Subject: Cell to tend one CNC lathe

Hello,

We supply automation to builders of small CNC lathes, who sell it with their own machines. Their customers want to run through breaks and part of the night. We need a self-contained cell that loads and unloads one CNC machine through its door. We expect to take 100 a year, at about €55,000 each.

The first job is round blanks of 35 mm, up to 90 mm tall, at least 140 to a filling. They come as five separate lots of up to 100 kg each. Later jobs weigh up to 6 kg a part. The chuck's centre is 1,100 to 1,250 mm above the floor, and up to 400 mm past the plane where your cell meets the machine.

The operator refills while the machine runs, and there is no room for a fence. ISO 13857 applies to every opening, and nothing powered in the operator's reach may push harder than 150 N. Inspectors want single parts out without a stop. Setters need 300 mm free at working height between cell and machine, without shifting the cell. A floor that they can step on must bear 1,000 N.

Not counting the operator's space in front and beside it, the cell may take up 1,250 mm in width, 2,350 mm in depth and 2,700 mm in height, and weigh 1,200 kg. Expect oil mist, coolant and chips. The concrete floor may be drilled. We have single-phase 380 V on a 16 A plug, 1,500 W at most, and air at 6 bar. The lathes exchange signals by potential-free contacts only. The builders show the cell beside their machines on an aisle, so it should look finished and have no sharp outer corners.

We understand that you machine, cut, form, weld and paint metal yourselves, and have regular suppliers for castings, mouldings, extrusions, printed parts, plastics, circuit boards and catalogue components.

Regards,
Purchasing

**Design reasoning**

**What the brief loads**

Four cases set the sizes: a 100 kg lot drawn right out to the operator, a 6 kg part at full reach, a hand entering while a lot is moving, and a setter's 1,000 N on a floor edge.

**Five lots on a small floor**

A lot fits a 600 x 400 mm tray with 8 x 4 pockets, so five hold 160 blanks. Laid flat within 1,250 mm of width, they need three rows, 1,200 mm deep, which is beyond a small arm. I stack them at a pitch of 127 mm. Fixed shelves fail, because the hand needs 170 mm between wrist centre and grip point. Each tray must therefore come out from under the next.

The drawers work both ways. The operator pulls a tray 400 mm to the front, and a powered carrier takes it 500 mm to the rear, under the arm. A gantry would need an opening in each builder's roof. A bought six-axis arm goes through the door.

**Where the arm stands**

The arm reaches 911 mm. Its axis is 1,470 mm behind the cabinet's front. The farthest pocket is then 862 mm away, and in the lowest drawer a wrist at that radius stretches shoulder to wrist to 859 of 861 mm. Further back, the hand would always have to be turned outward.

Toward the machine, the gripper sits 120 mm beside the flange's axis. A blank gets 1,470 + 911 + 120 - 2,004 = 497 mm past the meeting plane at shoulder height, and 488 mm at a chuck height of 1,100 mm. For a spindle on the arm's centre line the hand lies sideways, with its wrist 170 mm off that line, which leaves 471 mm.

**Moving a full drawer near a hand**

A carrier needs only two positions. Five servo axes would do that too, but the price decides for air cylinders of 32 mm bore. At 6 bar one pushes 483 N, so a sealed regulator gives the drawers 0.17 MPa: 137 N out and 117 N in. At 0.18 MPa they would push 145 N, with 3 % to spare, and a regulator may drift by more. Bringing 127 kg to 0.25 m/s within 50 mm takes 127 x 0.25² / 0.1 = 79 N, which leaves 38 N for friction.

A light curtain guards the front. Breaking it vents a 600 N spring brake on each rod. The drawer runs 15 mm in the 60 ms before the brake clamps, then 4 J / 600 N = 7 mm. The first pockets lie 201 mm behind the beams. A hand at 2,000 mm/s takes 100 ms, and by then under 1 mm of travel is left. The trays' handles come within 75 mm, where a hand arrives before the brake clamps.

The curtain is shorter than the opening, so fixed 10 mm polycarbonate panes close the head and the sill. They stand 17.3 mm behind the beams' plane, under the 20 mm that lets only a finger through. As a push can bend them further back, each carries a matt black aluminium ledge, 25 mm deep and 2 mm outside the beams, which shuts the slot.

**Carrying 100 kg**

Size 15 profile rails sit on steel angles whose seats are ground. With the tray out, the lot alone puts 1,000 x 564 / 314 = 1,800 N on the two front carriages. With tray and carrier it is about 1.1 kN each, against 11.4. The telescopic rails beside the tray are rated at 150 kg a pair, and buffers soften their run-out stops. Two 40 x 6 mm bars under the 3 mm tray floor carry the load across to the slides.

**A hood that makes room for the setter**

A fixed tunnel covers the arm. Round it a hood runs out 354 mm with the sliding door, meets the machine, and is bolted there by a guard lock. Drawn in, it frees the setter's space. A cap on the sliding door closes the gap that its round front corner would leave under the hood's roof, and slides in under the tunnel's. The tread plate overhangs its tube's flat top by 166 mm. With 200 mm of its width taking 1,000 N, 6.35 mm plate bears 124 MPa against 235; 3 mm would yield. The floor on the left, whose rear end overhangs by 193 mm, is of the same plate and bears 124 x 193 / 166 = 144 MPa.

For inspectors the sliding door holds a small drawer. Its well is shorter than the roof that it passes under, so it is never open to both sides.

**Six axes and the hand**

With 6 kg and a 1 kg hand stretched out, J2 holds about 71 N m of load and 55 of links, against 137 rated. J3 needs about 53 of 63, J4 14 of 25, J5 14 of 16, and J6 8 of 16. The arm's catalogue allows only 9.4 N m on J6, which still holds. J1 swings about 12 kg m²; its 118 N m turn that half a circle in about 1.1 s.

The 140 x 140 x 10 mm pedestal column is sized for stiffness. J2's peak of 333 N m tilts it by 0.07 mm in a metre of reach. The adapter is aluminium, to spare payload. The fingers are C45, so that their teeth can be hardened, and the jaws press with 275 N each.

**Making 100 a year**

Moulded or pressed covers would need tools that 100 cells can't pay for. The round cabinet is 2.3 mm DC01 sheet, laser-cut and rolled, on 6.35 mm S235 walls that also carry the drawers. Boxed frames are a flat face with rolled bands behind it. Trays and carriers are cut and folded, tubes and angles sawn. Clinch nuts give thin sheet its threads. Of the metal parts, only the hand's adapter and fingers, the cylinder blocks and the pedestal's dowel slots are milled.

Arm, controller, guides, cylinders, valves, curtain, locks and electrics are bought.

**Leads in oil mist**

A 1,600 VA transformer turns 380 V into 230 V for the arm's controller. It stands under a drained drip pan. The control bay is shut by sponge seals and membrane cable entries, and the valves stand in a box of their own, which exhausts toward the drawers. Cord, machine cable and air hoses enter under the cabinet, outside the guard. The arm's harness runs through its hollow joints, and the sample drawer's sensor lead hangs in a loop for the door's travel. Six relays give the machine its commands by potential-free contacts; the guard relay and the contactors do so for its guard and stop circuits.

**Assembly and service**

The cabinet is welded and coated first. Then come the front surround with its panes, the controller and transformer, the drawers from the bottom up, the control door, pedestal and arm, and last tunnel, door and hood. With the hood run out, the tunnel's left pane unscrews for service at the drawers' rear. The transformer comes out behind a screwed cover. Changing a front pane means unscrewing the surround. Floor anchors keep the taught positions. The ramp over the rear ones goes on last.

**Check against the brief**

- Blanks: met, 160 in five lots, for 140 asked. There is 108 mm under the next carrier, so 105 mm tall is the practical limit.
- 100 kg a lot: rails and slides have margin; the tray's sag, about 1.1 mm by estimate, is to be tested.
- 6 kg parts: met for the axes, with the part's centre between the fingers. Thick parts need inlays and fingers of their own, as these open to 42 mm. The grip is to be tested: on smooth steel 2 x 275 x 0.15 = 82 N holds 59 N of weight, with little left for acceleration. Heavy parts must be held by shape, as under a shoulder; others can only be moved slowly, if the test allows it, as a heavier gripper would take the arm past its 7 kg.
- Chuck: met, 471 mm for 400, at the lowest height with the hand sideways.
- 150 N: to be tested. The drawers' steady push is 137 N. Tests must show that the regulator's pressure rises by less than 9 % at standstill, and how hard a moving drawer strikes, with up to 4 J. A hand that meets a handle before the brake clamps must still yield by up to 13 mm; if that takes more than 150 N, the carriers need a lower speed or the trays soft fronts. The arm pushes harder still: its stopping time must be measured, and the safe zone that the curtain switches set by it.
- ISO 13857: not met yet, and to be tested. With the hood out, two slots in its floor, 90 mm wide, let a hand in from below; their covers belong to the work on that floor, under the step load. At the front, a 150 N push may bend the head pane by some 6.6 mm and open its slot past 20. The ledges, 25 mm deep, shut the slots even with the pane bent, at 17.3 + 6.6 = 23.9 mm; the bend is an estimate to be measured, and past 7.7 mm they must be deeper. A test rod moved along them must show that they mirror no beam past a finger. Should one still get past the lower ledge, the lowest drawer's handle and front edge lie nearer than the 120 mm asked; low force and gaps of at least 25 mm are the answer there. Without the sliding door's cap, a notch up to 40 mm high would stay open over its front corner, 2 m up, and the top from there forward to the tunnel's roof. The cap leaves 14 mm under the hood's roof and 8 mm under the tunnel's.
- No fence: hangs on the openings above. Samples without a stop: met for parts within the well's 233 x 97 x 75 mm; larger ones need a bigger drawer. Refilling while running: met while the arm has work at the machine; the drawers stand as long as the curtain is broken.
- Setter's space: met, 354 mm for 300; the 16 mm foot plate reaches 74 mm into it at floor level. So that nobody trips, a rubber ramp 45 mm high covers its edge and bolts, and falls to the floor within 100 mm at the rear and at both ends.
- Step load: met on the tread plate, 124 MPa, and on the floor on the left, 144 MPa; not met on the hood's floor. Over the 344 mm between bearer and bend, 200 mm of its 2.3 mm sheet would bear 1,000 x 344 / 4 / 173 = 497 MPa, and yield. It needs ribs, to be worked out, a lower bearer, and covers for the two slots that open past the tubes' ends as it runs out. Its slides then take part of the load, which must be checked too.
- Size: met within 1,250 x 2,350 x 2,700 mm; 1,128 mm wide over foot and air gauge, 2,103 deep with the hood out and the trays in, 2,420 high.
- Mass: met, about 1,000 kg of 1,200; my tally runs some 5 % higher, so the first cell is weighed.
- Supply: not shown; 1,200 W and 150 W of loads leave 150 W for losses. If transformer and 24 V supply lose more by their data sheets, better ones are needed. The gripper runs on the 6 bar air.
- Oil mist and coolant: not met yet. Oil swells the seals' EPDM sponge, so it must become equally soft NBR; then sealing to be tested.
- Chips: wipers guard the carriages; the telescopic rails have none, and must be tried with chips or covered.
- Signals: met, by the six relays, the guard relay and the contactors.
- Appearance: met on the cabinet, with corners of 300 mm radius and seams ground flush; the free corners of the tunnel's roof sheet, 2 m up, are cut to a radius of 6 mm. The hood's sheets still have square front corners, to be rounded too.
- Price: not costed; quotes and shop hours must be set against the €55,000. Air drives, a catalogue arm and sheet without tools serve it.

What the hood's floor needs isn't in the model that follows, nor are the other changes named here. They and the tests hold up its release; for the grip's, the buyer must name a 6 kg part.

design.py (build123d, millimetres) builds the pieces and their assembly, and ends with product, the parts list, where each made piece names the folder of its shop programs. Its other words: bodies: what moves as one, the first standing still; joins: how the copies of a body hold; joints: a tree, each at 0 in the pose drawn; stops: copies that meet at the end of a range; loops: pins that close a linkage; couples: gears, screws, belts and cables; springs: their two ends; cables: drawn only; order: each copy with the way it comes from, and how far; show: about six seconds of the product at work; carries: the load of its use; yearly: how many are made in a year; spec: the ratings, loads, sizes and flows of such a product; drives: what moves each axis; tools: tool points with their payload. Part 1 of 6:

FILE: design.py
"""CNC machine tending cell: a round-cornered cabinet with five two-way drawers and a bought six-axis arm behind them.

x runs across the operator's opening, y from it to the rear, z up. The control door is on the right, at +x.
"""
import math

from build123d import *


# ---- Stock: sheet gauges, and each one's inner bend radius
LABEL, THIN, SKIN, DOOR_T, STOUT, PLATE, DECK_T, SLAB = 0.91, 1.52, 2.28, 3.04, 4.76, 6.35, 12.7, 15.88
BEND_R = {THIN: 1.6, SKIN: 2.5, DOOR_T: 3.2, STOUT: 5}
PANE_T = 5
CLEAR = {3: 3.4, 4: 4.5, 5: 5.5, 6: 6.6, 8: 9, 10: 11, 12: 13.5}  # clearance holes; a tapped hole is drawn at its thread's diameter
CLINCH = {4: (5.4, 7.9, 2), 5: (6.4, 8.7, 2), 6: (8.7, 11, 4)}  # self-clinching nuts give thin sheet its threads: hole, body, height
NUT_HOLE = {d: sizes[0] for d, sizes in CLINCH.items()}
PANE_BUSH, PANE_HOLE = (9, PANE_T + 0.2, 18, 1.5), 12  # sleeve and flange, each across and long: a pane can grow, and no screw squeezes it
SEAL_W, SEAL_T, SEAL_WALL, SEAL_GAP = 8, 6.5, 1, 4  # a hollow sponge D as sold, and the gap in which it is squeezed by 38 %, with 50 N a metre at most
SEAL_BULGE, SEAL_BITE = 1, 0.3  # there each wall bulges, and its crown is drawn into the face that it presses

# ---- Cabinet
CAB_W, CAB_D, CAB_H, CAB_R = 930, 970, 2090, 300
CAB_Y, CAB_Z, CAB_TOP = CAB_D / 2, SLAB + CAB_H / 2, SLAB + CAB_H
WALL_IN = 382
WALL_OUT = WALL_IN + PLATE
RIM = (CAB_D, CAB_H, CAB_R, 75)  # a boxed frame: width, height, corner radius, face
RIM_OUTER_DEEP, RIM_INNER_DEEP = CAB_W / 2 - SKIN - WALL_IN, CAB_W / 2 - SKIN - WALL_OUT
TAPE, TAPE_PITCH = (25, 1500, 1.5), 360  # three strips of foam tape let the left panel grow
SKIRT_ANGLE = 30  # the skirt follows the lower corner so far
ROOF_END = CAB_D - CAB_R
FOOT_L, FOOT_W, FOOT_R, OVER_FEET = 410, 255, 15, 1110
ANCHOR_D, ANCHOR_PITCH, ANCHOR_EDGE = 19, 340, 24  # for M16 floor anchors, without which several loaded trays may not be drawn out together
RAMP_FROM, RAMP_H, RAMP_RUN, RAMP_TOE, RAMP_POCKET = 1656, 45, 100, 3, (44, 25)  # a ramp over the rear foot's edge and anchors, in the setter's way; its pockets leave room for nut and stud
BASE_TUBE, LONG_TUBE, CROSS_TUBE = (80, 80, 8), (80, 140, 8), (40, 40, 5)
BASE_Y, REAR_BASE_Y, REAR_BASE_L, REAR_FOOT_Y = (345, 625), 1440, 410, (1390, 1724)  # the rear anchors lie behind the hood when it is drawn in
LONG_X, LONG_FROM, LONG_TO = 165, 230, 1490
DECK = SLAB + BASE_TUBE[1] + LONG_TUBE[1]
CROSS_HOLES = (-320, 0, 320)
VENT_D = 6.6
SILL_Z, PAN_Z, PAN_STEP_Y, PAN_END_Y, BACK_Y = 628, 680, 60, 130, 955
PAN_NOTCHES, NOTCH_Z, NOTCH_Y = ((-295, 40), (0, 140), (295, 40)), 660, 110  # finger notches: place and width
DRIP_AT, DRIP_L, DRIP_RIM, DRIP_SLOPE, DRAIN_AT = (PAN_STEP_Y + 1.2, 647), 857, 15, 2, (-200, 24)  # the drip pan roofs the mains compartment, and falls to its drain at the front
PARTITION_Y, PARTITION_Z, PARTITION_FLANGE = 470, (1365, 2100), 28
PARTITION_SCREWS, PARTITION_HOLE = (1480, 1790, 2040), 8  # M6 into lugs on the walls
DECK_X, DECK_W = (-380, 428), 490
FRONT_BELLY_Y = (round(CAB_R - math.sqrt((CAB_R - SKIN) ** 2 - (SLAB + CAB_R - DECK) ** 2) + 0.05, 1), CAB_Y - DECK_W / 2)  # from the skirt to the deck
REAR_BELLY_Y = (CAB_Y + DECK_W / 2, BACK_Y - CROSS_TUBE[0])
BELLY_GLANDS, BIG_GLAND = ((245, 780), (290, 780), (300, 870), (345, 870)), 20  # supply cord, machine cable and two air hoses leave under the cabinet, outside the guard
DRAIN_BUSH = (DRAIN_AT[0], DRIP_AT[0] + DRAIN_AT[1])
MAINS_PLUG_AT, MACHINE_PLUG_AT = (60, 1080), (-40, 1080)
PAD_W, PAD_Y = 290, (960, 1535)
SERVICE_W, SERVICE_Z = 760, (240, PAN_Z)  # the screwed panels have 2 to each wall
SERVICE_SCREWS = [(x, DECK + CROSS_TUBE[1] / 2) for x in CROSS_HOLES[::2]] + [(x, PAN_Z - CROSS_TUBE[1] / 2) for x in CROSS_HOLES]
SERVICE_BUSHES = SENSOR_BUSH, AIR_BUSH = (-355, 560), (200, 560)
ROBOT_BUSH, ROBOT_BUSH_D, ROBOT_CABLE_D = (70, 400), 50, 14  # the cable's plug passes this hole
SERVICE_OPENING, SERVICE_AT, SERVICE_LAP = (320, 330), (-145, 460), 20  # the transformer comes out through it, and no lead passes its cover
SERVICE_VENT, SERVICE_VENTS = (50, 8), (62, 20, 4, 12)  # a slot; pitches and counts
RATING_PLATE, RATING_AT = (150, 115), (272, 440)
GLAND_X, GLAND_Z = 365, 512
BUSH_D, BIG_BUSH_D, ENTRY_D = 20, 32, 50
WALL_BUSHES = TOWER_BUSH, TOP_BUSH = (616, 2068), (680, 1900)
FRONT_BUSH, REAR_BUSH, MACHINE_BUSH = (180, 630), (778, 630), (790, 560)
# Sealed entries into the control bay: each lead's place in its entry, and its diameter
TOP_LEADS = ((0, -3.5, 6), (0, 4, 5))  # guard lock and tower
FRONT_LEADS = ((8, 0, 8), (0, 9, 8), (-8, 0, 8), (-3.5, -9, 5), (3.5, -9, 5))  # the cord, the transformer's two, the light curtain's two
REAR_SENSORS, REAR_TUBES, REAR_HOSES = [(6 * k - 15, 12, 4) for k in range(6)], [(6 * k - 6, 2, 4) for k in range(3)], [(-14, -10, 8), (14, -10, 8)]
WALL_EARTH = (330, 1825)
LUG, LUG_HOLE = 40, 26  # a square welded into a boxed frame, and its thread's distance from the weld

# ---- Front surround and light curtain
SURROUND, SURROUND_DEEP, SURROUND_Z, SURROUND_LUG_X = (926, 1250, 170, 80), 70, 1177, 240
SURROUND_SCREWS = [(s * SURROUND_LUG_X, SURROUND_Z + u * (SURROUND[1] / 2 - SKIN - LUG_HOLE)) for u in (-1, 1) for s in (-1, 1)]
OPENING_TOP = SURROUND_Z + SURROUND[1] / 2 - SURROUND[3]
CURTAIN_W, CURTAIN_DEEP, CURTAIN_Z, CURTAIN_CAP, CURTAIN_X, CURTAIN_GAP = 30, 28, (682, 1605), 12, 397, 1
CURTAIN_Y = -SURROUND_DEEP - CURTAIN_GAP - CURTAIN_DEEP / 2
CURTAIN_PLUG, PLUG_NUT_AT, PLUG_NUT = 62, 18, (15, 15)  # an M12 plug under each bar: its length, and its nut's place, diameter and length
BRACKET_Z, BRACKET_H, BRACKET_FOOT, BRACKET_LEG, BRACKET_PITCH, BRACKET_HOLE = (821, 1474), 36, 30, 28, 20, 20
BRACKET_X = CURTAIN_X + CURTAIN_W / 2
OPENING_W, OPENING_H, OPENING_R = SURROUND[0] - 2 * SURROUND[3], SURROUND[1] - 2 * SURROUND[3], SURROUND[2] - SURROUND[3]
# Two fixed clear panes shut the opening above and below the beams, and leave a slot under 20 to them (ISO 13857)
FILLER_T, FILLER_LAP, FILLER_GAP, FILLER_R = 10, 12, 2, 3  # thickness, lap over the curtain's window, gap at each end, corner radius
HEAD_PANE_H, SILL_PANE_H = OPENING_TOP - CURTAIN_Z[1] + FILLER_LAP, CURTAIN_Z[0] + CURTAIN_CAP + FILLER_LAP - (OPENING_TOP - OPENING_H)
TONGUE_X, TONGUE_L, TONGUE_SLOT = (50, 245), 45, FILLER_T + 0.7  # a tongue in the middle and one at each end pass the inner band behind the face: the bay between them, their length, and the slot's width
TONGUE_PLAY, SHOULDER_PLAY, TONGUE_RELIEF = 0.4, 0.2, 8  # the middle tongue centres the pane, and the shoulders beside it stop on the band
FILLER_PIN_X, FILLER_PIN_UP, FILLER_EYE = 270, SKIN + LUG_HOLE, (10, CLEAR[6])  # a screw in a lug pins each end tongue through an eye: the pane can grow, and isn't squeezed
FILLER_PINS = [(s * FILLER_PIN_X, FILLER_PIN_UP) for s in (-1, 1)]
PANE_LEDGE, PANE_LEDGE_X = (742, 10, 25), (-240, 0, 240)  # a matt bar on each pane shuts its slot, even when a push bends the pane back by 6.6: length, height and depth, and its screws
PANE_LEDGE_UP = FILLER_LAP + 2 + PANE_LEDGE[1] / 2  # from the pane's free edge to the bar's middle, which puts it 2 outside the beams

# ---- Control door and what it carries; places are (y, z)
BAY, BAY_X, BAY_LUG_Y = (690, 1790, 160, 50), 460, 120
BAY_DEEP = BAY_X - DOOR_T - WALL_OUT
BAY_SCREWS = [(CAB_Y + s * BAY_LUG_Y, CAB_Z + u * (BAY[1] / 2 - SKIN - LUG_HOLE)) for u in (-1, 1) for s in (-1, 1)]
LIGHT_L, LIGHT_W = 1415, 20
DOOR_GAP = 2
DOOR_W, DOOR_H, DOOR_R = BAY[0] - 2 * (BAY[3] + DOOR_GAP), BAY[1] - 2 * (BAY[3] + DOOR_GAP), BAY[2] - BAY[3] - DOOR_GAP
REBATE_LAP, REBATE_X = 9, BAY_X - DOOR_T - SEAL_GAP - SKIN  # a ring behind the door's edge, on which its seal bears
REBATE_DRAIN = (10, 3.5, 60)  # a notch in the band, ahead of the ring: width, depth and place
DOOR_BAND_IN, DOOR_BAND_DEEP = 11.5, 25  # a return all round the door keeps it flat on its seals
DOOR_BAND = (DOOR_W - 2 * DOOR_BAND_IN, DOOR_H - 2 * DOOR_BAND_IN, DOOR_R - DOOR_BAND_IN, SKIN)
HINGE_NOTCH, CAM_NOTCH = ((-25, 25), 6), ((-14, 44), 17)  # in that return: from and to, and depth
BAND_RELIEF = ((26, 43), 10)  # where it swings past the controller's corner: from and to, in degrees of its lower bend, and the depth that is left
STIFFENER, STIFFENER_L, STIFFENER_Y, STIFFENER_Z, STIFFENER_HOLE = (20, 20, 3), 1080, (235, 705), 1240, 12
EDGE_BAR_Y, DOOR_RIB_Z = CAB_Y + DOOR_BAND[0] / 2 - SKIN - PLATE, 654  # bars on edge, as deep as the return: one down the locks' side, one over the window
HINGE_Y, HINGE_Z, HINGE_H, HINGE_LEAF, HINGE_T, HINGE_HOLES, DOOR_SWING = CAB_Y - DOOR_W / 2 - DOOR_GAP / 2, (400, 1075, 1750), 50, 25, 6, 15, 110
STAY_LUG, STAY_EYE = 50, 36  # length, and the pivot's distance from the door
STAY_PIVOT, STAY_L, STAY_W, STAY_RAIL_Y, STAY_RAIL_Z = (BAY_X - DOOR_T - STAY_EYE, 340), 260, 22, (325, 630), 1900  # the door's stay: a link whose pin runs in a slotted rail
LOCK_Y, LOCK_Z, LOCK_D, LOCK_FLATS, LOCK_CAM = 735, (683, 1465), 19, 16, 45
CAM_W, CAM_T, CAM_SEAT, CAM_RAMP = 22, 5, -10.05, (17, 4)  # its ramp's run and rise: it draws the door in by up to 4, against 120 N
CAM_BACK = CAM_SEAT - CAM_T
WINDOW, WINDOW_Z = (430, 360, 25), 451
SCREEN_W, SCREEN_H, SCREEN_Z, SCREEN_DEEP, SCREEN_BEZEL = 430, 282, 1271, (42, 22), 22
SCREEN_BUSH = (320, 1175)
VESA = 100
SWITCH_Z, ISOLATOR_Y, STOP_Y, BUTTON_HOLE, BUTTON_KEY = 1033, 322, 630, 22.3, (3.2, 24.1)  # IEC 60947-5-1: the hole, and its keyway's width and size over all
HOOK_Y, HOOK_W, HOOK_Z, HOOK_OUT, HOOK_LIP, HOOK_SCREW_Z, HOOK_PITCH = 480, 36, (1005, 1064), 38, 16, 1052, 20
PULL_Y, PULL_Z, HANDLE_PITCH, HANDLE_H, HANDLE_SOLE = 752, 1077, 120, 34, 8
NAME_PLATE, NAME_Z = (215, 95), 1490
TOWER_AT, TOWER_D, TOWER_TOP, TOWER_LENS, TOWER_BODY, TOWER_PITCH = (430, TOWER_BUSH[0]), 62, 2420, 60, 65, 84
AIR_X, AIR_VALVE_Y, AIR_FILTER_Y, AIR_Z, AIR_SCREWS = 503, 918, 972, 437, ((925, 380), (925, 520))
HOSE_PITCH, HOSE_BELLY, TIE_SHARE = 8.4, ((1098, 290), (1010, 172)), 0.43  # two hoses side by side, their run under the air unit, and the tie's place on it

# ---- Controller, transformer and electrics
CONTROLLER, CONTROLLER_X = (470, 400, 322), BAY_X - DOOR_T - SEAL_GAP
CONTROLLER_Z = DECK + DECK_T
CONTROLLER_PLUGS, PLUG_X, PLUG_H = (640, 662, 684, 618), 405, 14  # Ethernet, stop circuit, supply and the enabling switch's output, on its top
CONTROLLER_FEET = [(x, CAB_Y + s * 190) for x in (225, 350) for s in (-1, 1)]
TRANSFORMER_AT, TRANSFORMER_PITCH, TRANSFORMER_FOOT, TRANSFORMER_H = (-150, 640), (160, 120), 3, 188  # core EI 192
HATCH_W, HATCH_H = 498, 416  # the right wall's cut-out for the controller
HATCH_SEAL, HATCH_SQUEEZE = (30, 8), 3  # sponge round the controller, on the wall
RECESS, RECESS_AT = (290, 500, 75), (650, 1625)  # a box behind the partition, let into the right wall for the deep devices
PANEL_Y, PANEL_Z = (230, 490), (1390, 1790)  # the electrical plate, for terminals and relays
RECESS_DIN_Z, PANEL_DIN_Z, DIN_L, DIN_SCREW = (1790, 1630, 1465), 1720, 250, 115
DIN_DEVICES = {"Main breaker": (36, 2, 90, 82), "Branch breakers": (54, 3, 90, 82), "Contactor": (45, 4, 80, 100), "Guard relay": (17.5, 3, 90, 82), "Power supply": (60, 6, 125, 122), "Safety controller": (90, 16, 100, 122),
               "Enabling relay": (12.5, 2, 90, 82), "Ethernet switch": (45, 5, 100, 82), "PLC": (200, 32, 100, 82), "Mains terminals": (50, 8, 60, 50), "Signal terminals": (156, 30, 60, 50)}  # width, ways, height, depth with the rail
TERMINAL_OUT, HOLDER_OUT, CLIP_OUT = 22, 31, 8
PANEL_MID, RECESS_X = sum(PANEL_Y) / 2, WALL_IN - RECESS[2]
PANEL_SCREWS = [(PANEL_MID + s * DIN_SCREW, z) for z in (PANEL_DIN_Z, 1410) for s in (-1, 1)]
BOARD, BOARD_T, BOARD_AT, BOARD_HOLES, BOARD_POST, BOARD_POST_D = (110, 70), 1.6, (350, 1470), (100, 60), 10, 4.2
RELAYS, BOARD_INPUTS, BOARD_SUPPLY, BOARD_PITCH = 6, -14, 31, 13  # where the terminals stand along its upper edge, and the pitch of the contacts on its lower
STATIONS = ("Blow-off valve", "Gripper valve", "Dump valve", "Dump valve", "Brake valve", "Drawer regulator", *["Solenoid valve"] * 5)  # of the valve island, from its supply upward
VALVE_PITCH, ISLAND_Y, ISLAND_Z, ISLAND_SCREW = 28, 420, 1062, 170
BRAKE_OUTLETS = ((0, 39), (5.5, 29), (5.5, 49), (-5.5, 29), (-5.5, 49))
# The valves stand in a box of their own, which the door's seal shuts off from the electrics; their exhaust leaves by five open bushes to the drawers
BOX_Z, BOX_W, BOX_R, BOX_DEEP, BOX_ENTRY_Y = (730, 1372), 242, 25, BAY_DEEP - SEAL_GAP, 435
VALVE_BOX, BOX_X, BOX_MID = (BOX_W, BOX_Z[1] - BOX_Z[0], BOX_R, SKIN), WALL_OUT + BOX_DEEP / 2, sum(BOX_Z) / 2
BOX_LEADS, BOX_REEDS = ([(r * math.cos(2 * math.pi * k / len(sizes)), r * math.sin(2 * math.pi * k / len(sizes)), d) for k, d in enumerate(sizes)] for r, sizes in ((9.5, (4, 4, 4, 4, 3)), (17, (3,) * 10)))
BOX_CORES, BOX_HOSES, BOX_TUBES = (0, 0, 8), [(6, -7, 8), (6, 7, 8)], [(-9, 7 * k - 7, 4) for k in range(3)]  # each lead's place in the upper or lower entry, and its diameter

# ---- Drawers. A level's z = 0 is its tray's underside, and y is that of a carrier at home
LEVEL_Z, LEVEL_PITCH = 730, 127
DRAWN_OUT = (0, 118, 230, 362, 500)
LEVELS = [LEVEL_Z + k * LEVEL_PITCH for k in range(len(DRAWN_OUT))]
STROKE, BORE, ROD_D, DRAWER_MPA = 500, 32, 12, 0.17  # at this pressure a drawer stays under the 150 N that a hand bears
TRAY_W, TRAY_D, TRAY_H, TRAY_Y = 600, 400, 25, 224
TRAY_FRONT, TRAY_BACK = TRAY_Y - TRAY_D / 2, TRAY_Y + TRAY_D / 2
TRAY_RIB, TRAY_RIB_L, TRAY_RIB_Y = (40, 6), TRAY_W - 20, 60  # two flat bars under the floor carry its load across to the slides
POCKET_D, POCKET_PITCH, POCKETS, INLAY_GAP = 36, 60, (8, 4), 1
LIFT_HOLE, LIFT_PITCH = 10, (420, 340)  # hooks lift the inlay out by these
POST_X, POST_Y, POST_H, POST_D, PIN_D, PIN_H = 270, 155, 20, 12, 7, 9
PIN_LEAD, PIN_THREAD, PIN_CORE = (2, 5), 9, 12  # the pin's cone; depths of its M5 thread and core hole
SLIDE_H, SLIDE_W, SLIDE_Z, SLIDE_HOLES = 35, 34, 13, (-160, 0, 160)
SLIDE_BUFFER = (20, 14, 3.4)  # two in each slide cushion a loaded tray that is pulled right out
SHIM, SHIM_T = (360, 24), 0.76  # chosen at assembly from 0.3 to 1.21, to take up the bends and coats of tray and carrier
WEB_X = TRAY_W / 2 + SLIDE_W + SHIM_T
LEDGE, LEDGE_SKIM, LEDGE_Y, LEDGE_TOP, LEDGE_SCREW_Z = (40, 40, 6), 0.3, (5, 945), -2, -26  # the rail's seat is ground flat, and square to the back
LEDGE_SCREWS = [27 + 180 * k for k in range(6)]
RAIL_X, RAIL_L, RAIL_Y, RAIL_SIZE, RAIL_PITCH, RAIL_SINK = 361, 910, 473, 15, 60, 5.3  # size 15 profile rail
RAIL_HOLES = [RAIL_PITCH * k for k in range(-7, 8)]
RAIL_END_Y, SPACER_L = 11, 10
CARRIAGE_Y, CARRIAGE_L, CARRIAGE_W, CARRIAGE_H, CARRIAGE_HOLES = (74, 388), 61.4, 34, 28, 26  # at home a finger has 27 between carriage and spacer
FLOAT_BUSH, FLOAT_HOLE = (6.5, 4.9, 12, 1), 9  # the right rail guides; on the left the carrier floats on these sleeves
ROD_BUSH, ROD_HOLE = (13, 8.2, 22, 2), 16  # the piston rod floats in its lug likewise
FLANGE_Z, FLANGE_X, CARRIER_Z, CARRIER_WINDOW = LEDGE_TOP + CARRIAGE_H, 380, -16, (590, 280, 4)
LUG_Y, LUG_T = 612, 7.94  # the carrier's right side runs on to the lug for the piston rod and the home absorber
LUG_OUTLINE = ((302, 76), (302, 40), (328, 2), (345, 2), (345, 20), (FLANGE_X, 20), (FLANGE_X, 76))  # it passes over rail and end plate
MAGNET_D, MAGNET_H, CATCH_W = 20, 8, 40  # the magnet keeps the tray home within the latch's play
LATCH_BUSH, LATCH_HOLE = (10, 5.2, 13, 13), 10.3  # journal and collar, each across and long
LATCH_X, LATCH_L, LATCH_TOP, LATCH_EYE, LATCH_SLOT = TRAY_W / 2 - DOOR_T - LATCH_BUSH[3] - STOUT, 226, 14, 9, 7
LATCH_HOOK, LATCH_TIP, LATCH_RAMP = CARRIER_WINDOW[1] / 2 - 2, (4, CARRIER_Z + 0.5), 32  # its tooth: face ahead of the pivot; width and height of the tip; a ramp of 30 degrees
LATCH_TAIL, LATCH_SEAT, LATCH_PEG = 45, 16, (4, 10)  # the spring stands round a peg under the pawl's tail, and gives 7 to 9 N at the tab
LATCH_SPRING, LATCH_COILS, LATCH_FREE = (9.5, 1.1), 4, 18  # outside and wire
CYL_SPARE = 2.5  # at each end the absorbers stop the carrier so far before the piston meets its cap
CYL_X, CYL_Z, CYL_FACE, CYL_BODY, CYL_E, CYL_CAP, CYL_HOLES, CYL_COLLAR = 350, 60, 539, 94 + STROKE + 2 * CYL_SPARE, 47, 28, 32.5, 30  # ISO 15552, bore 32
ROD_NUT, ROD_THREAD = 5, 26
ROD_SHOULDER = LUG_Y - ROD_BUSH[3] - ROD_NUT - CYL_FACE
BRAKE_L, BRAKE_SINK, BRAKE_PORT = 48, 7, 36  # a spring clamps the rod with 600 N when the brake is vented: 127 kg stand within 23 of where the curtain is broken
HOME_X, HOME_THREAD, BLOCK_IN = 313, (14, 1.5), 51  # the home absorber stands in the cylinder's block; it takes 3.95 J and the cylinder's 2.35 with 400 N
BLOCK_T, COLLAR_BORE, BLOCK_SCREW_Z, STAY_Y, LEAD_Z = 16, CYL_COLLAR + 0.2, 7, 215, LEVEL_PITCH - 25
END_X, END_TOP, BUFFER_X, BUFFER_Z, SENSOR_X, SENSOR_Z, SENSOR_GAP = 303, 24, 317, CARRIER_Z + STOUT / 2, 280, 12, 2  # the shock absorbers meet the edge of the carrier's floor

# ---- Guard, sliding door and hood
GUARD, GUARD_X, GUARD_Y, GUARD_Z = (555, 1945, 130, 75), 415, 1250, 1072.5
GUARD_TOP, GUARD_DEEP = GUARD_Z + GUARD[1] / 2, CAB_W / 2 - GUARD_X - SKIN - DOOR_T
TAB, TAB_Y, TAB_Z, TAB_PITCH = (46, 100), 1000, (450, 1072.5, 1695), 60
GUARD_PANE, GUARD_PANE_HOLES = (460, 1808, 60), [(s * 215, z) for s in (-1, 1) for z in (-780, -260, 260, 780)]
TRACK_L, TRACK_W, TRACK_Z, TRACK_EAR, TRACK_HOLES, DOOR_TRAVEL = 350, 19, 927, 187, (-20, 60, 140), 354
GATE, GATE_Y, GATE_DEEP = (520, 1925, 130, 75), 1390, 34  # the sliding door
GATE_X = GUARD_X - TRACK_W
GATE_LUG_Y, GATE_LUG_Z = GATE[0] / 2 - GATE[3] + SKIN + LUG_HOLE, (-700, 150, 700)
INFILL, INFILL_X = (450, 1805, 70), GATE_X - GATE_DEEP
SAMPLE_FRONT, SAMPLE_Z = (366, 130), 1094
SAMPLE_W, SAMPLE_H, SAMPLE_L, SAMPLE_PLAY, SAMPLE_PROUD = 238, 78, 210, 2, 1
SAMPLE_WELL, SAMPLE_ROOF = 100, 105  # the well is shorter than the roof that it passes, so it is never open to both sides
SAMPLE_TRAVEL, SAMPLE_SLIDE_Z, SAMPLE_HOLES, SAMPLE_SENSOR = 200, 25, (-70, 70), (188, 60)
SLEEVE_HALF, SLEEVE_MID = SAMPLE_W / 2 + TRACK_W + DOOR_T, SAMPLE_L / 2 - THIN - SAMPLE_PROUD
FLUSH_PULL, FLUSH_PULL_AT = (36, 110, 24), ((GATE[0] - GATE[3]) / 2, SAMPLE_Z - GUARD_Z)  # in the door's rear stile, which the guard never covers
INTERLOCK_Y, INTERLOCK_Z, INTERLOCK_PITCH = 1502, 1560, 130  # the guard lock is let into the guard's rear stile
INTERLOCK, INTERLOCK_HEAD, INTERLOCK_FLANGE, RELEASE_HOLE = (30, 110, 40), 9, (36, 150, 3), 10
INTERLOCK_PLUG, PLUG_THREAD, PLUG_ROOM = (15, 50), 10, 85  # its M12 plug; cut-out and flange run on so far above the body, for the plug and the lead's bend
INTERLOCK_SCREWS = [(0, -INTERLOCK_PITCH / 2), (0, INTERLOCK_PITCH / 2 + PLUG_ROOM)]
BOLT_D, BOLT_L, BOLT_STROKE, BOLT_COLLAR, BOLT_HOLE = 10, 28, 14, (14, 4), 16
STRIKE, STRIKE_PITCH, STRIKE_EYE = (26, 70, 8), 50, 13
GUARD_BUSH = (TAB_Y, 1830)  # the lock's lead runs inside the boxed frame
TUNNEL_X, TUNNEL_Y, TUNNEL_FRONT, TUNNEL_FLOOR_Y = (-WALL_IN, 355), (CAB_D + 2, 1400), 630, (1010, 1160, 1310, 1460)  # the fixed cover over the arm
GUSSET_Y, GUSSET_Z = (830, 865), (1790, 1880)  # left and right: sheet fills the corners behind the cabinet's round shoulders
VALANCE_TO, VALANCE_H = 1540, 115  # it covers the notch between the round corners of guard and door
ROOF_TAB, ROOF_TAB_X, ROOF_TAB_PITCH = 200, 440, 140
TUNNEL_WINDOW, TUNNEL_PANE, TUNNEL_WINDOW_Y, TUNNEL_TRACK_Y = (278, 1670, 40), (338, 1712, 10), 1187, 1190  # with the hood run out this pane unscrews, as the service hatch
GUARD_POST, GUARD_POST_L, GUARD_POST_GAP = (40, 40, 3), 1710, 6  # tunnel and hood each end in a post; with the hood run out the two stand side by side
HOOD_GAP, GLIDE, GLIDE_X = 4, (20, 400, 3), 335  # the hood runs out with the door, round the tunnel; its roof's free corner settles on a glide strip
BEARER_L, BEARER_GLIDE = 680, (660, 20, 3)  # the hood's floor slides on a bearer at the end of the long tubes
HOOD_X, HOOD_Y, HOOD_R = (-WALL_IN - TRACK_W - SKIN, 359), (CAB_D + 35, GATE_Y + GATE[0] / 2), 130
HOOD_Z = (DECK - HOOD_GAP - SKIN, GUARD_TOP + HOOD_GAP + 2 * SKIN)
HOOD_MID, HOOD_TRACK_Z, HOOD_LINK = sum(HOOD_Z) / 2, 879, (60, 26)
HOOD_WINDOW, HOOD_PANE, HOOD_WINDOW_Y = (492, 1690, 70), (576, 1730, 90), 1338
TUNNEL_PANE_HOLES, HOOD_PANE_HOLES = ([(s * (pane[0] / 2 - 18), z) for s in (-1, 1) for z in (-645, -215, 215, 645)] for pane in (TUNNEL_PANE, HOOD_PANE))
PORT = (620, 1300, 100)  # the opening toward the machine
GATE_CAP_Y, GATE_CAP_H = (TUNNEL_Y[1] - 10 - DOOR_TRAVEL - GATE_Y, -50), 45  # a cap over the sliding door's round front corner, from the door's middle; run out, it still reaches 10 under the tunnel's roof

# ---- Pedestal and arm. In the arm's own frame x points forward, at the drawers
ARM_Y, ARM_Z, PEDESTAL_Y = 1470, 900, 1410  # as far back as the farthest pocket allows
OVERHANG, PEDESTAL_DOWELS = ARM_Y - PEDESTAL_Y, [(-112, 55), (112, 55)]
DOWEL_SLOT = (2, 8.04)  # the second dowel only clocks the pedestal or the arm: its slot's play along the pitch, and width
BASE_TURN = -90  # of the arm's foot from the drawers, which puts drawers and machine each 90 degrees from the middle of J1's range
PEDESTAL_FOOT, PEDESTAL_BOLTS, COLUMN, PEDESTAL_TOP, TOP_T, RIB = 250, 200, (140, 140, 10), 220, 15.5, (50, 35)
COLUMN_Z = DECK + 2 * SLAB
COLUMN_L = ARM_Z - TOP_T - COLUMN_Z
ARM_FOOT, ARM_FOOT_T, ARM_BOLTS, ARM_DOWELS, DOWEL_DEEP, TIGHT = 190, 18, 160, [(87, -50), (87, 50)], 10, 0.02  # a dowel's press seat is reamed so much under size
J1_Z, J2_X, J2_Z, UPPER_ARM, J4_UP, FOREARM, WRIST = 152, 50, 330, 440, 35, 420, 80
J4_X, J6_X, BARREL, FORK, J5_MOTOR = 142, 68, 70, 39, 118  # output faces of J4 and J6; half widths of barrels and wrist; the J5 motor behind its axis
WRIST_X = FOREARM - J4_X
CHEEK_IN, CHEEK_OUT, ARM_COVER, ARM_WALL = BARREL + 2, 96, 14, 5
FOREARM_HALF, BELT_COVER, PULLEY_D, PULLEY_W = FORK + 22, 19, 28, 7
BASE_BACK, ARM_PLUG_Z, ARM_INLETS, ARM_INLET_Z, ARM_OUTLETS, ARM_OUTLET_X = -128, 34, (-24, 0, 24), 76, (-21, -7, 7, 21), 112
# strain wave size: bearing outside, flexspline, bore, bearing width, reducer length, motor outside, motor stack
DRIVE = {32: (126, 80, 28, 16, 36, 98, 22), 25: (100, 62, 18, 13, 30, 78, 20), 20: (82, 50, 18, 12, 25, 62, 20), 17: (70, 43, 14, 10, 22, 54, 20)}
TOOL_CIRCLE, TOOL_BORE, TOOL_PIN = 31.5, 20, 5  # ISO 9409-1-31.5-4-M5
ADAPTER_W, ADAPTER_T, SPIGOT_D, SPIGOT_H, EDGE = 44, 10, TOOL_BORE - 0.06, 4, 0.5
GRIP_OFFSET, ADAPTER_END = 120, 38  # the gripper stands beside the flange's axis, so a blank gets 497 past the hood, upright or along a spindle
GRIPPER, GRIPPER_HOLES, GRIPPER_PINS, GRIPPER_PORT, GRIPPER_SWITCH_X, JAW_STROKE, JAW_H = (84, 42, 40), (42, 30), (-32, 32), (30, 12), 8, 8, 5
FINGER_W, FINGER_L, FINGER_FOOT, FINGER_BLADE, FINGER_SOLE, FINGER_HOLES, FINGER_OPEN = 18, 50, 35, 9, 8, (16, 28), 21
FINGER_PINS, FINGER_PIN, FINGER_PIN_DEEP, FINGER_ROOT = (7, 22), 3, 4, 1.5
FLUTE_D, FLUTE_DEEP, TEETH, TOOTH_PITCH, TOOTH_DEEP = 19.05, 3.5, 9, 3, 1.2  # a blank bears on the flute's two toothed edges
BLANK_D, PINION_D = 35, 8
TOOTH_Z = [FINGER_L - TOOTH_PITCH * (k + 1) for k in range(TEETH)]
TOOL_Z = ADAPTER_T + GRIPPER[2] + JAW_H + FINGER_L - 15

# ---- Screws: head diameter, head height, key
CAP_HEAD = {3: (5.5, 3, 2.5), 4: (7, 4, 3), 5: (8.5, 5, 4), 6: (10, 6, 5), 8: (13, 8, 6), 10: (16, 10, 8), 12: (18, 12, 10)}
BUTTON_HEAD = {4: (7.6, 2.2, 2.5), 5: (9.5, 2.75, 3), 6: (10.5, 3.3, 4), 8: (14, 4.4, 5)}
SUNK_HEAD = {5: (11.2, 3.1, 3)}

LOW, HIGH, CORNER = (Align.CENTER, Align.CENTER, Align.MIN), (Align.CENTER, Align.CENTER, Align.MAX), (Align.MIN, Align.MIN, Align.MIN)
X, Y, Z = Vector(1, 0, 0), Vector(0, 1, 0), Vector(0, 0, 1)
SIDES = (-1, 1)


# ======== Sketches and features that several pieces share
def at(point, z=Z, x=None):
    return Plane(point, x_dir=x, z_dir=z).location


def grid(dx, dy, x=0, y=0):
    return [(x + i * dx / 2, y + j * dy / 2) for j in SIDES for i in SIDES]


def ring(w, h, r, face):
    with BuildSketch() as sketch:
        RectangleRounded(w, h, r)
        RectangleRounded(w - 2 * face, h - 2 * face, r - face, mode=Mode.SUBTRACT)
    return sketch.sketch


def band(frame, inner=False, keep=(Align.MIN, Align.CENTER)):
    """The section of a rolled band behind a boxed frame's outer or inner edge: one half of it, or a quarter."""
    w, h, r, face = frame
    inset = face - SKIN if inner else 0
    with BuildSketch() as sketch:
        add(ring(w - 2 * inset, h - 2 * inset, r - inset, SKIN))
        Rectangle(2 * w, 2 * h, align=keep, mode=Mode.INTERSECT)
    return sketch.sketch


def folded(path, t, plane, radius=None):
    """The section of a folded sheet: the path runs along one face, and the metal lies on its left."""
    r, points = radius or BEND_R[t], [Vector(*p) for p in path]
    ways = [(b - a).normalized() for a, b in zip(points, points[1:])]
    left = [Z.cross(w) for w in ways]
    other = [points[0] + left[0] * t, *(p + (a + b) * (t / (1 + a.dot(b))) for p, a, b in zip(points[1:], left, left[1:])), points[-1] + left[-1] * t]
    turns = [a.cross(b).Z > 0 for a, b in zip(ways, ways[1:])]
    with BuildSketch(plane) as sketch:
        with BuildLine():
            FilletPolyline(*points, radius=[r + t * turn for turn in turns])
            FilletPolyline(*other, radius=[r + t * (not turn) for turn in turns])
            Line(points[0], other[0])
            Line(points[-1], other[-1])
        make_face()
    return sketch.sketch


def outline(points, plane=Plane.XZ):
    """A polygon; on XZ it is (radius, z), ready to revolve."""
    with BuildSketch(plane) as sketch:
        with BuildLine():
            Polyline(*points, close=True)
        make_face()
    return sketch.sketch


def rounded(w, h, r, plane=Plane.XY, centre=(0, 0)):
    with BuildSketch(plane) as sketch:
        with Locations(centre):
            RectangleRounded(w, h, r)
    return sketch.sketch


def hexagon(flats, z=0):
    with BuildSketch(Plane.XY.offset(z)) as sketch:
        RegularPolygon(flats / 2, 6, major_radius=False)
    return sketch.sketch


def tube(section):
    """A cold-formed hollow section: its outer corners are twice the wall."""
    w, h, wall = section
    return ring(w, h, 2 * wall, wall)


def drill(d, spots, deep=40, along=Z):
    """Holes that reach so deep to both sides of their spots."""
    with Locations(*[at(Vector(*spot), along) for spot in spots]):
        Cylinder(d / 2, 2 * deep, mode=Mode.SUBTRACT)


def block(xs, ys, zs, mode=Mode.ADD):
    with Locations((min(xs), min(ys), min(zs))):
        Box(*(abs(b - a) for a, b in (xs, ys, zs)), align=CORNER, mode=mode)


def rod(d, start, way, length, mode=Mode.ADD):
    with Locations(at(start, way)):
        Cylinder(d / 2, length, align=LOW, mode=mode)


def pan(w, d, h, t):
    """A sheet with four edges folded up and open corners, its underside on z = 0."""
    corner = BEND_R[t] + t
    extrude(folded([(-w / 2, h), (-w / 2, 0), (w / 2, 0), (w / 2, h)], t, Plane.XZ), amount=d / 2 - corner - t, both=True)
    extrude(folded([(-d / 2, h), (-d / 2, 0), (d / 2, 0), (d / 2, h)], t, Plane.YZ), amount=w / 2 - corner - t, both=True)


# ======== The welded cabinet
def make_foot():
    with BuildPart() as foot:
        extrude(rounded(FOOT_W, FOOT_L, FOOT_R), amount=SLAB)
        drill(ANCHOR_D, [(FOOT_W / 2 - ANCHOR_EDGE, s * ANCHOR_PITCH / 2) for s in SIDES])
    return foot.part


def make_rear_foot():
    with BuildPart() as foot:
        extrude(rounded(FOOT_L, REAR_FOOT_Y[1] - REAR_FOOT_Y[0], FOOT_R, centre=(0, sum(REAR_FOOT_Y) / 2)), amount=SLAB)
        drill(ANCHOR_D, [(s * ANCHOR_PITCH / 2, REAR_FOOT_Y[1] - ANCHOR_EDGE) for s in SIDES])
    return foot.part


def make_base_tube():
    with BuildPart() as base:
        extrude(tube(BASE_TUBE), amount=WALL_IN, both=True)
        drill(VENT_D, [(0, -BASE_TUBE[1] / 2, 0)], 10, Y)
    return base.part


def make_rear_base_tube():
    with BuildPart() as base:
        extrude(tube(BASE_TUBE), amount=REAR_BASE_L / 2, both=True)
    return base.part


def make_long_tube():
    """Its z is the cell's y."""
    with BuildPart() as beam:
        extrude(tube(LONG_TUBE).moved(Pos(0, 0, LONG_FROM)), amount=LONG_TO - LONG_FROM)
        drill(8, [(0, LONG_TUBE[1] / 2, y) for y in TUNNEL_FLOOR_Y], 10, Y)
    return beam.part


def make_cross_tube():
    with BuildPart() as cross:
        extrude(tube(CROSS_TUBE), amount=WALL_IN, both=True)
        drill(5, [(0, CROSS_TUBE[1] / 2, x) for x in CROSS_HOLES], 10, Y)
    return cross.part


def make_hood_bearer():
    with BuildPart() as bearer:
        extrude(tube(CROSS_TUBE), amount=BEARER_L / 2, both=True)
    return bearer.part


def make_left_wall():
    """Drawn in the cell's y and z; the right wall starts from the same plate."""
    with BuildPart() as wall:
        extrude(rounded(CAB_D - 2 * SKIN, CAB_H - 2 * SKIN, CAB_R - SKIN, centre=(CAB_Y, CAB_Z)), amount=PLATE)
        drill(6, [(y, z + LEDGE_SCREW_Z) for y in LEDGE_SCREWS for z in LEVELS])
    return wall.part


def make_right_wall():
    with BuildPart() as wall:
        add(make_left_wall())
        extrude(rounded(HATCH_W, HATCH_H, 4, centre=(CAB_Y, DECK + HATCH_H / 2)), amount=PLATE, mode=Mode.SUBTRACT)
        extrude(rounded(RECESS[0] - 2 * SKIN, RECESS[1] - 2 * SKIN, 4, centre=RECESS_AT), amount=PLATE, mode=Mode.SUBTRACT)
        drill(CLEAR[6], BAY_SCREWS + [(CYL_FACE + BLOCK_T / 2, z + CYL_Z + s * BLOCK_SCREW_Z) for z in LEVELS for s in SIDES])
        drill(CLEAR[4], [(STAY_Y, z + CYL_Z) for z in LEVELS])
        drill(5, [*PANEL_SCREWS, WALL_EARTH, *((ISLAND_Y, ISLAND_Z + s * ISLAND_SCREW) for s in SIDES)])
        drill(BUSH_D, [*WALL_BUSHES, *((CAB_Y, z + LEAD_Z) for z in LEVELS)])
        drill(BIG_BUSH_D, [FRONT_BUSH, MACHINE_BUSH])
        drill(ENTRY_D, [REAR_BUSH])
    return wall.part


def make_valve_box_band():
    """The upper or lower half of the box's rim, welded on the right wall."""
    with BuildPart() as strip:
        extrude(band(VALVE_BOX, keep=(Align.CENTER, Align.MIN)), amount=BOX_DEEP / 2, both=True)
        drill(ENTRY_D, [(BOX_ENTRY_Y - CAB_Y, VALVE_BOX[1] / 2, 0)], 10, Y)
    return strip.part


def make_deck_plate():
    with BuildPart() as deck:
        extrude(rounded(DECK_X[1] - DECK_X[0], DECK_W, 8, centre=(sum(DECK_X) / 2, CAB_Y)), amount=DECK_T)
        drill(CLEAR[8], CONTROLLER_FEET)
        drill(8, grid(*TRANSFORMER_PITCH, *TRANSFORMER_AT))
    return deck.part


def make_front_belly():
    with BuildPart() as belly:
        block((-WALL_IN, WALL_IN), FRONT_BELLY_Y, (0, SKIN))
        drill(BUSH_D, [DRAIN_BUSH])
    return belly.part


def make_rear_belly():
    with BuildPart() as belly:
        block((-WALL_IN, WALL_IN), REAR_BELLY_Y, (0, SKIN))
        drill(BIG_GLAND + 0.4, BELLY_GLANDS)
    return belly.part


def make_drip_pan():
    """Seam-welded to both walls, which are its sides, and to the rear cross tube."""
    with BuildPart() as drip:
        extrude(folded([(0, DRIP_RIM), (0, 0), (DRIP_L, 0)], SKIN, Plane.YZ), amount=WALL_IN, both=True)
        drill(12.4, [DRAIN_AT], 5)
    return drip.part


RECESS_NUTS = [(s * DIN_SCREW, z - RECESS_AT[1]) for z in RECESS_DIN_Z for s in SIDES]


def make_electrical_box():
    # Its corners are welded shut, but drawn open
    with BuildPart() as box:
        pan(*RECESS, SKIN)
        drill(NUT_HOLE[5], RECESS_NUTS, 5)
    return box.part


def dowel_seats(d, spots, deep):
    """Blind, reamed for a press fit, with the core hole a little deeper."""
    drill(d - TIGHT, spots, deep)
    drill(d - 0.2, spots, deep + 0.5)


def make_pedestal_pad():
    with BuildPart() as pad:
        extrude(rounded(PAD_W, PAD_Y[1] - PAD_Y[0], 10, centre=(0, sum(PAD_Y) / 2 - PEDESTAL_Y)), amount=SLAB)
        drill(12, grid(PEDESTAL_BOLTS, PEDESTAL_BOLTS))
        dowel_seats(8, [(*p, SLAB) for p in PEDESTAL_DOWELS], DOWEL_DEEP)
    return pad.part


def make_left_rim_face():
    with BuildPart() as face:
        extrude(ring(*RIM), amount=SKIN)
    return face.part

AIR_NUTS = [(y - CAB_Y, z - CAB_Z) for y, z in AIR_SCREWS]


def make_right_rim_face():
    with BuildPart() as face:
        extrude(ring(*RIM), amount=SKIN)
        drill(NUT_HOLE[5], AIR_NUTS)
    return face.part


def make_rim_outer_band():
    with BuildPart() as strip:
        extrude(band(RIM, keep=(Align.MIN, Align.MIN)), amount=RIM_OUTER_DEEP / 2, both=True)
    return strip.part


TOWER_SPOT = Vector(TOWER_AT[1] - CAB_Y, CAB_H / 2 - SKIN, TOWER_AT[0] - WALL_IN - RIM_OUTER_DEEP / 2)
TOWER_NUTS = [TOWER_SPOT + X * s * TOWER_PITCH / 2 for s in SIDES]


def make_rim_tower_band():
    """The quarter that carries the signal tower."""
    with BuildPart() as strip:
        add(make_rim_outer_band())
        drill(NUT_HOLE[4], TOWER_NUTS, 10, Y)
        drill(14, [TOWER_SPOT], 10, Y)
    return strip.part


def make_rim_inner_band():
    with BuildPart() as strip:
        extrude(band(RIM, True, (Align.MIN, Align.MIN)), amount=RIM_INNER_DEEP / 2, both=True)
    return strip.part


def make_roof_shell():
    with BuildPart() as shell:
        extrude(folded([(ROOF_END + 10, CAB_TOP), (0, CAB_TOP), (0, OPENING_TOP)], SKIN, Plane.YZ, CAB_R - SKIN), amount=WALL_IN, both=True)
        block((-CAB_W, CAB_W), (ROOF_END, CAB_D), (0, 2 * CAB_H), Mode.SUBTRACT)
        drill(CLEAR[6], [(x, 0, z) for x, z in SURROUND_SCREWS[2:]], 10, Y)
    return shell.part


def make_front_skirt():
    turn = math.radians(SKIRT_ANGLE)
    knee, tail = SLAB + CAB_R - CAB_R * math.tan(turn / 2), CAB_R * math.tan(turn / 2) + 3
    with BuildPart() as skirt:
        extrude(folded([(0, SILL_Z), (0, knee), (tail * math.sin(turn), knee - tail * math.cos(turn))], SKIN, Plane.YZ, CAB_R - SKIN), amount=WALL_IN, both=True)
        drill(CLEAR[6], [(x, 0, z) for x, z in SURROUND_SCREWS[:2]], 10, Y)
        drill(12.4, [(s * GLAND_X, 0, GLAND_Z) for s in SIDES], 10, Y)  # M12 glands
    return skirt.part


def make_guard_tab():
    with BuildPart() as tab:
        Box(*TAB, PLATE, align=(Align.MIN, Align.CENTER, Align.MIN))
        fillet(tab.edges().filter_by(Axis.Z).group_by(Axis.X)[-1], 6)
        drill(CLEAR[6], [(TAB_Y - CAB_D, s * TAB_PITCH / 2) for s in SIDES])
    return tab.part


# ======== Panels of the cabinet
def make_left_panel():
    with BuildPart() as panel:
        extrude(rounded(RIM[0] - 2 * RIM[3] - 10, RIM[1] - 2 * RIM[3] - 10, RIM[2] - RIM[3] - 5), amount=PANE_T)
    return panel.part


def make_floor_pan():
    """The sill and step in front of the drip pan, which reaches under its notches."""
    with BuildPart() as floor:
        extrude(folded([(SKIN + 1, SILL_Z), (PAN_STEP_Y, SILL_Z), (PAN_STEP_Y, PAN_Z), (PAN_END_Y, PAN_Z)], THIN, Plane.YZ), amount=SERVICE_W / 2, both=True)
        for x, wide in PAN_NOTCHES:
            block((x - wide / 2, x + wide / 2), (PAN_STEP_Y - 10, NOTCH_Y), (NOTCH_Z, PAN_Z + 10), Mode.SUBTRACT)
        drill(CLEAR[5], [(x, SKIN + CROSS_TUBE[0] / 2, SILL_Z) for x in CROSS_HOLES], 10)
    return floor.part


def make_partition():
    """Drawn lying down: its y is the cell's -z. Its upper and lower edges are folded back."""
    half = (PARTITION_Z[1] - PARTITION_Z[0]) / 2
    with BuildPart() as partition:
        extrude(folded([(-half, PARTITION_FLANGE), (-half, 0), (half, 0), (half, PARTITION_FLANGE)], THIN, Plane.YZ), amount=SERVICE_W / 2, both=True)
        drill(PARTITION_HOLE, [(s * (WALL_IN - LUG_HOLE), sum(PARTITION_Z) / 2 - z) for s in SIDES for z in PARTITION_SCREWS], 5)  # wide, for the welded lugs' scatter
    return partition.part


COVER_SCREWS = [(SERVICE_AT[0] + s * (SERVICE_OPENING[0] + SERVICE_LAP) / 2, SERVICE_AT[1] + k * (SERVICE_OPENING[1] + SERVICE_LAP) / 2) for s in SIDES for k in (-1, 0, 1)]


def make_service_panel():
    """A bulkhead that stays in place with its leads."""
    with BuildPart() as panel:
        extrude(rounded(SERVICE_W, SERVICE_Z[1] - SERVICE_Z[0], 5, centre=(0, sum(SERVICE_Z) / 2)), amount=THIN)
        extrude(rounded(*SERVICE_OPENING, 15, centre=SERVICE_AT), amount=THIN, mode=Mode.SUBTRACT)
        drill(NUT_HOLE[5], COVER_SCREWS)
        drill(CLEAR[6], SERVICE_SCREWS)
        drill(BIG_BUSH_D, SERVICE_BUSHES)
        drill(ROBOT_BUSH_D, [ROBOT_BUSH])
    return panel.part


def make_service_cover():
    with BuildPart() as cover:
        with BuildSketch():
            with Locations(SERVICE_AT):
                RectangleRounded(*(size + 2 * SERVICE_LAP for size in SERVICE_OPENING), 8)
                with GridLocations(*SERVICE_VENTS):
                    SlotOverall(*SERVICE_VENT, mode=Mode.SUBTRACT)
        extrude(amount=THIN)
        drill(CLEAR[5], COVER_SCREWS)
    return cover.part


def make_rating_plate():
    with BuildPart() as plate:
        extrude(rounded(*RATING_PLATE, 2), amount=LABEL)
    return plate.part


def make_lug():
    with BuildPart() as lug:
        Box(LUG, LUG, PLATE, align=(Align.MIN, Align.CENTER, Align.MIN))
        fillet(lug.edges().filter_by(Axis.Z).group_by(Axis.X)[-1], 8)
        drill(6, [(LUG_HOLE, 0)])
    return lug.part


# ======== Front surround
BRACKET_NUTS = [(s * (BRACKET_X + BRACKET_HOLE), z - SURROUND_Z + u * BRACKET_PITCH / 2) for s in SIDES for z in BRACKET_Z for u in SIDES]


def make_surround_face():
    with BuildPart() as face:
        extrude(ring(*SURROUND), amount=SKIN)
        drill(NUT_HOLE[4], BRACKET_NUTS)
    return face.part


def make_surround_outer_band():
    with BuildPart() as strip:
        extrude(band(SURROUND), amount=(SURROUND_DEEP - SKIN) / 2, both=True)
    return strip.part


def make_surround_inner_band():
    with BuildPart() as strip:
        extrude(band(SURROUND, True), amount=(front := (SURROUND_DEEP - SKIN) / 2), both=True)
        for s in SIDES:
            for xs in ((0, TONGUE_X[0] + TONGUE_PLAY), (TONGUE_X[1] - FILLER_R - FILLER_GAP, OPENING_W)):
                block(xs, (s * (OPENING_H / 2 - OPENING_R), s * OPENING_H), (front - TONGUE_SLOT, front), Mode.SUBTRACT)  # slots for the panes' tongues
    return strip.part


def filler_pane(high):
    """A pane that stands so far into the opening; y = 0 is the opening's edge, and its tongues point along +y."""
    with BuildSketch() as sketch:
        with Locations((0, -high)):
            Rectangle(OPENING_W - 2 * FILLER_GAP, high + TONGUE_L, align=(Align.CENTER, Align.MIN))
        with Locations(*[(s * sum(TONGUE_X) / 2, -SHOULDER_PLAY) for s in SIDES]):
            Rectangle(TONGUE_X[1] - TONGUE_X[0], 2 * TONGUE_L, align=(Align.CENTER, Align.MIN), mode=Mode.SUBTRACT)
        with Locations(*[(s * (TONGUE_X[0] + TONGUE_RELIEF / 2), 0) for s in SIDES]):
            Rectangle(TONGUE_RELIEF, 2 * TONGUE_RELIEF, mode=Mode.SUBTRACT)
        fillet(sketch.vertices(), FILLER_R)
        with Locations(*FILLER_PINS):
            SlotOverall(*FILLER_EYE, mode=Mode.SUBTRACT)
    extrude(sketch.sketch, amount=FILLER_T)
    drill(CLEAR[5], [(x, PANE_LEDGE_UP - high) for x in PANE_LEDGE_X])


def make_head_pane():
    with BuildPart() as pane:
        filler_pane(HEAD_PANE_H)
    return pane.part


def make_sill_pane():
    with BuildPart() as pane:
        filler_pane(SILL_PANE_H)
    return pane.part


def make_pane_ledge():
    """z = 0 bears on the pane's front."""
    with BuildPart() as bar:
        Box(*PANE_LEDGE, align=HIGH)
        fillet(bar.faces().sort_by(Axis.Z)[0].edges(), 1)
        drill(5, [(x, 0) for x in PANE_LEDGE_X], 12)
        drill(4.2, [(x, 0) for x in PANE_LEDGE_X], 15)
    return bar.part


def make_curtain_bracket():
    with BuildPart() as bracket:
        extrude(folded([(0, BRACKET_LEG), (0, 0), (BRACKET_FOOT, 0)], SKIN, Plane.XZ), amount=BRACKET_H / 2, both=True)
        drill(CLEAR[4], [(BRACKET_HOLE, s * BRACKET_PITCH / 2) for s in SIDES], 5)
        drill(CLEAR[4], [(0, s * BRACKET_PITCH / 2, CURTAIN_GAP + CURTAIN_DEEP / 2) for s in SIDES], 5, X)
    return bracket.part


# ======== Control door and its surround
BAY_NUTS = [(HINGE_Y - HINGE_HOLES - CAB_Y, z + s * HINGE_HOLES - CAB_Z) for z in HINGE_Z for s in SIDES]
DOOR_NUTS = {5: [(HINGE_Y + HINGE_HOLES, z + s * HINGE_HOLES) for z in HINGE_Z for s in SIDES], 4: [(HOOK_Y + s * HOOK_PITCH / 2, HOOK_SCREW_Z) for s in SIDES]}


def make_door_surround_face():
    with BuildPart() as face:
        extrude(ring(*BAY), amount=DOOR_T)
        drill(NUT_HOLE[5], BAY_NUTS)
    return face.part


def make_door_surround_band():
    # Its rear edge is bedded on the wall in sealant, which isn't drawn
    wide, deep, place = REBATE_DRAIN
    with BuildPart() as strip:
        extrude(band(BAY), amount=BAY_DEEP / 2, both=True)
        with BuildSketch(Plane.YZ.offset(BAY[0] / 2)):
            SlotOverall(LIGHT_L, LIGHT_W)
        extrude(amount=-SKIN, mode=Mode.SUBTRACT)
        block((place, place + wide), (-BAY[1], 0), (BAY_DEEP / 2 - deep, BAY_DEEP), Mode.SUBTRACT)
    return strip.part


def make_door_rebate():
    with BuildPart() as rebate:
        extrude(ring(BAY[0] - 2 * SKIN, BAY[1] - 2 * SKIN, BAY[2] - SKIN, BAY[3] + DOOR_GAP + REBATE_LAP - SKIN), amount=SKIN)
    return rebate.part


def door_band(side, heights, notch):
    """One half of the door's return, behind z = 0, notched at these heights."""
    (low, high), deep = notch
    extrude(band(DOOR_BAND, keep=(Align.MIN if side > 0 else Align.MAX, Align.CENTER)), amount=DOOR_BAND_DEEP, dir=-Z)
    for z in heights:
        block((0, side * DOOR_W), (z - CAB_Z + low, z - CAB_Z + high), (-deep, 0), Mode.SUBTRACT)


def make_door_hinge_band():
    (w, h, r, _), (angles, left) = DOOR_BAND, BAND_RELIEF
    centre = Vector(r - w / 2, r - h / 2)
    with BuildPart() as strip:
        door_band(-1, HINGE_Z, HINGE_NOTCH)
        extrude(outline([centre, *(centre - Y.rotate(Axis.Z, -a) * 2 * r for a in angles)], Plane.XY.offset(-left)), amount=DOOR_BAND_DEEP, dir=-Z, mode=Mode.SUBTRACT)
    return strip.part


def make_door_lock_band():
    with BuildPart() as strip:
        door_band(1, LOCK_Z, CAM_NOTCH)
    return strip.part


def make_door_edge_bar():
    """It backs the return on the locks' side from bend to bend, and carries the door's foot past the window; the two are stitch-welded along their free edges.
    Its x is the cell's z, and its y the depth behind the door."""
    (low, high), deep = CAM_NOTCH
    with BuildPart() as bar:
        block([CAB_Z + s * (DOOR_H / 2 - DOOR_R) for s in SIDES], (0, DOOR_BAND_DEEP), (0, PLATE))
        for z in LOCK_Z:
            extrude(rounded(high - low, 2 * deep, 3, centre=(z + (low + high) / 2, 0)), amount=PLATE, mode=Mode.SUBTRACT)
    return bar.part


def make_door_rib():
    """Over the window, from the return on the hinges' side to the edge bar. Its x is the cell's y, and its y the depth behind the door."""
    with BuildPart() as rib:
        block((CAB_Y - DOOR_BAND[0] / 2 + SKIN, EDGE_BAR_Y), (0, DOOR_BAND_DEEP), (0, PLATE))
        chamfer(rib.edges().filter_by(Axis.Z).group_by(Axis.Y)[0], 5)  # clear of the seams
    return rib.part


def double_d(play):
    """The standard cut-out for a cam lock, 19 by 16."""
    with BuildSketch() as sketch:
        Circle((LOCK_D + play) / 2)
        Rectangle(2 * LOCK_D, LOCK_FLATS + play, mode=Mode.INTERSECT)
    return sketch.sketch


def make_control_door():
    """Drawn in the cell's y and z."""
    with BuildPart() as door:
        extrude(rounded(DOOR_W, DOOR_H, DOOR_R, centre=(CAB_Y, CAB_Z)), amount=DOOR_T)
        extrude(rounded(*WINDOW, centre=(CAB_Y, WINDOW_Z)), amount=DOOR_T, mode=Mode.SUBTRACT)
        for d, spots in DOOR_NUTS.items():
            drill(NUT_HOLE[d], spots)
        drill(CLEAR[4], grid(VESA, VESA, CAB_Y, SCREEN_Z))
        drill(CLEAR[6], [(PULL_Y, PULL_Z + s * HANDLE_PITCH / 2) for s in SIDES])
        for y in (ISOLATOR_Y, STOP_Y):
            drill(BUTTON_HOLE, [(y, SWITCH_Z)])
            block((y - BUTTON_KEY[0] / 2, y + BUTTON_KEY[0] / 2), (SWITCH_Z, SWITCH_Z + BUTTON_KEY[1] - BUTTON_HOLE / 2), (0, DOOR_T), Mode.SUBTRACT)
        for z in LOCK_Z:
            extrude(double_d(0.2).moved(Pos(LOCK_Y, z)), amount=DOOR_T, mode=Mode.SUBTRACT)
        drill(BIG_BUSH_D, [SCREEN_BUSH])
    return door.part


def angle(section):
    w, h, t = section
    return outline([(0, 0), (w, 0), (w, t), (t, t), (t, h), (0, h)], Plane.XY)


def make_door_stiffener():
    with BuildPart() as stiffener:
        extrude(angle(STIFFENER), amount=STIFFENER_L / 2, both=True)
        drill(CLEAR[5], [(STIFFENER_HOLE, 0, 0)], 5, Y)  # for the door's earth wire
    return stiffener.part


def stay_pin_y(swing):
    """Where the stay's pin stands in its rail when the door is open so far."""
    hinge = Vector(BAY_X + HINGE_T, HINGE_Y)
    pivot = hinge + (Vector(STAY_PIVOT) - hinge).rotate(Axis.Z, -swing)
    return pivot.Y + math.sqrt(STAY_L**2 - (pivot.X - STAY_PIVOT[0]) ** 2)


def make_stay_rail():
    """Welded behind the head of the door's rebate; drawn in the cell's x and y. The front end of its slot stops the door."""
    ends = stay_pin_y(DOOR_SWING) + (LATCH_HOLE - LATCH_BUSH[0]) / 2, stay_pin_y(0) + 8
    with BuildPart() as rail:
        block((BAY_X - DOOR_T - STAY_LUG, REBATE_X), STAY_RAIL_Y, (0, STOUT))
        fillet(rail.edges().filter_by(Axis.Z).group_by(Axis.X)[0], 8)
        with BuildSketch():
            with Locations((STAY_PIVOT[0], sum(ends) / 2)):
                SlotCenterToCenter(ends[1] - ends[0], LATCH_HOLE, rotation=90)
        extrude(amount=STOUT, mode=Mode.SUBTRACT)
    return rail.part


def make_stay_link():
    with BuildPart() as link:
        with BuildSketch():
            SlotCenterToCenter(STAY_L, STAY_W)
        extrude(amount=STOUT)
        drill(CLEAR[6], [(s * STAY_L / 2, 0) for s in SIDES])
    return link.part
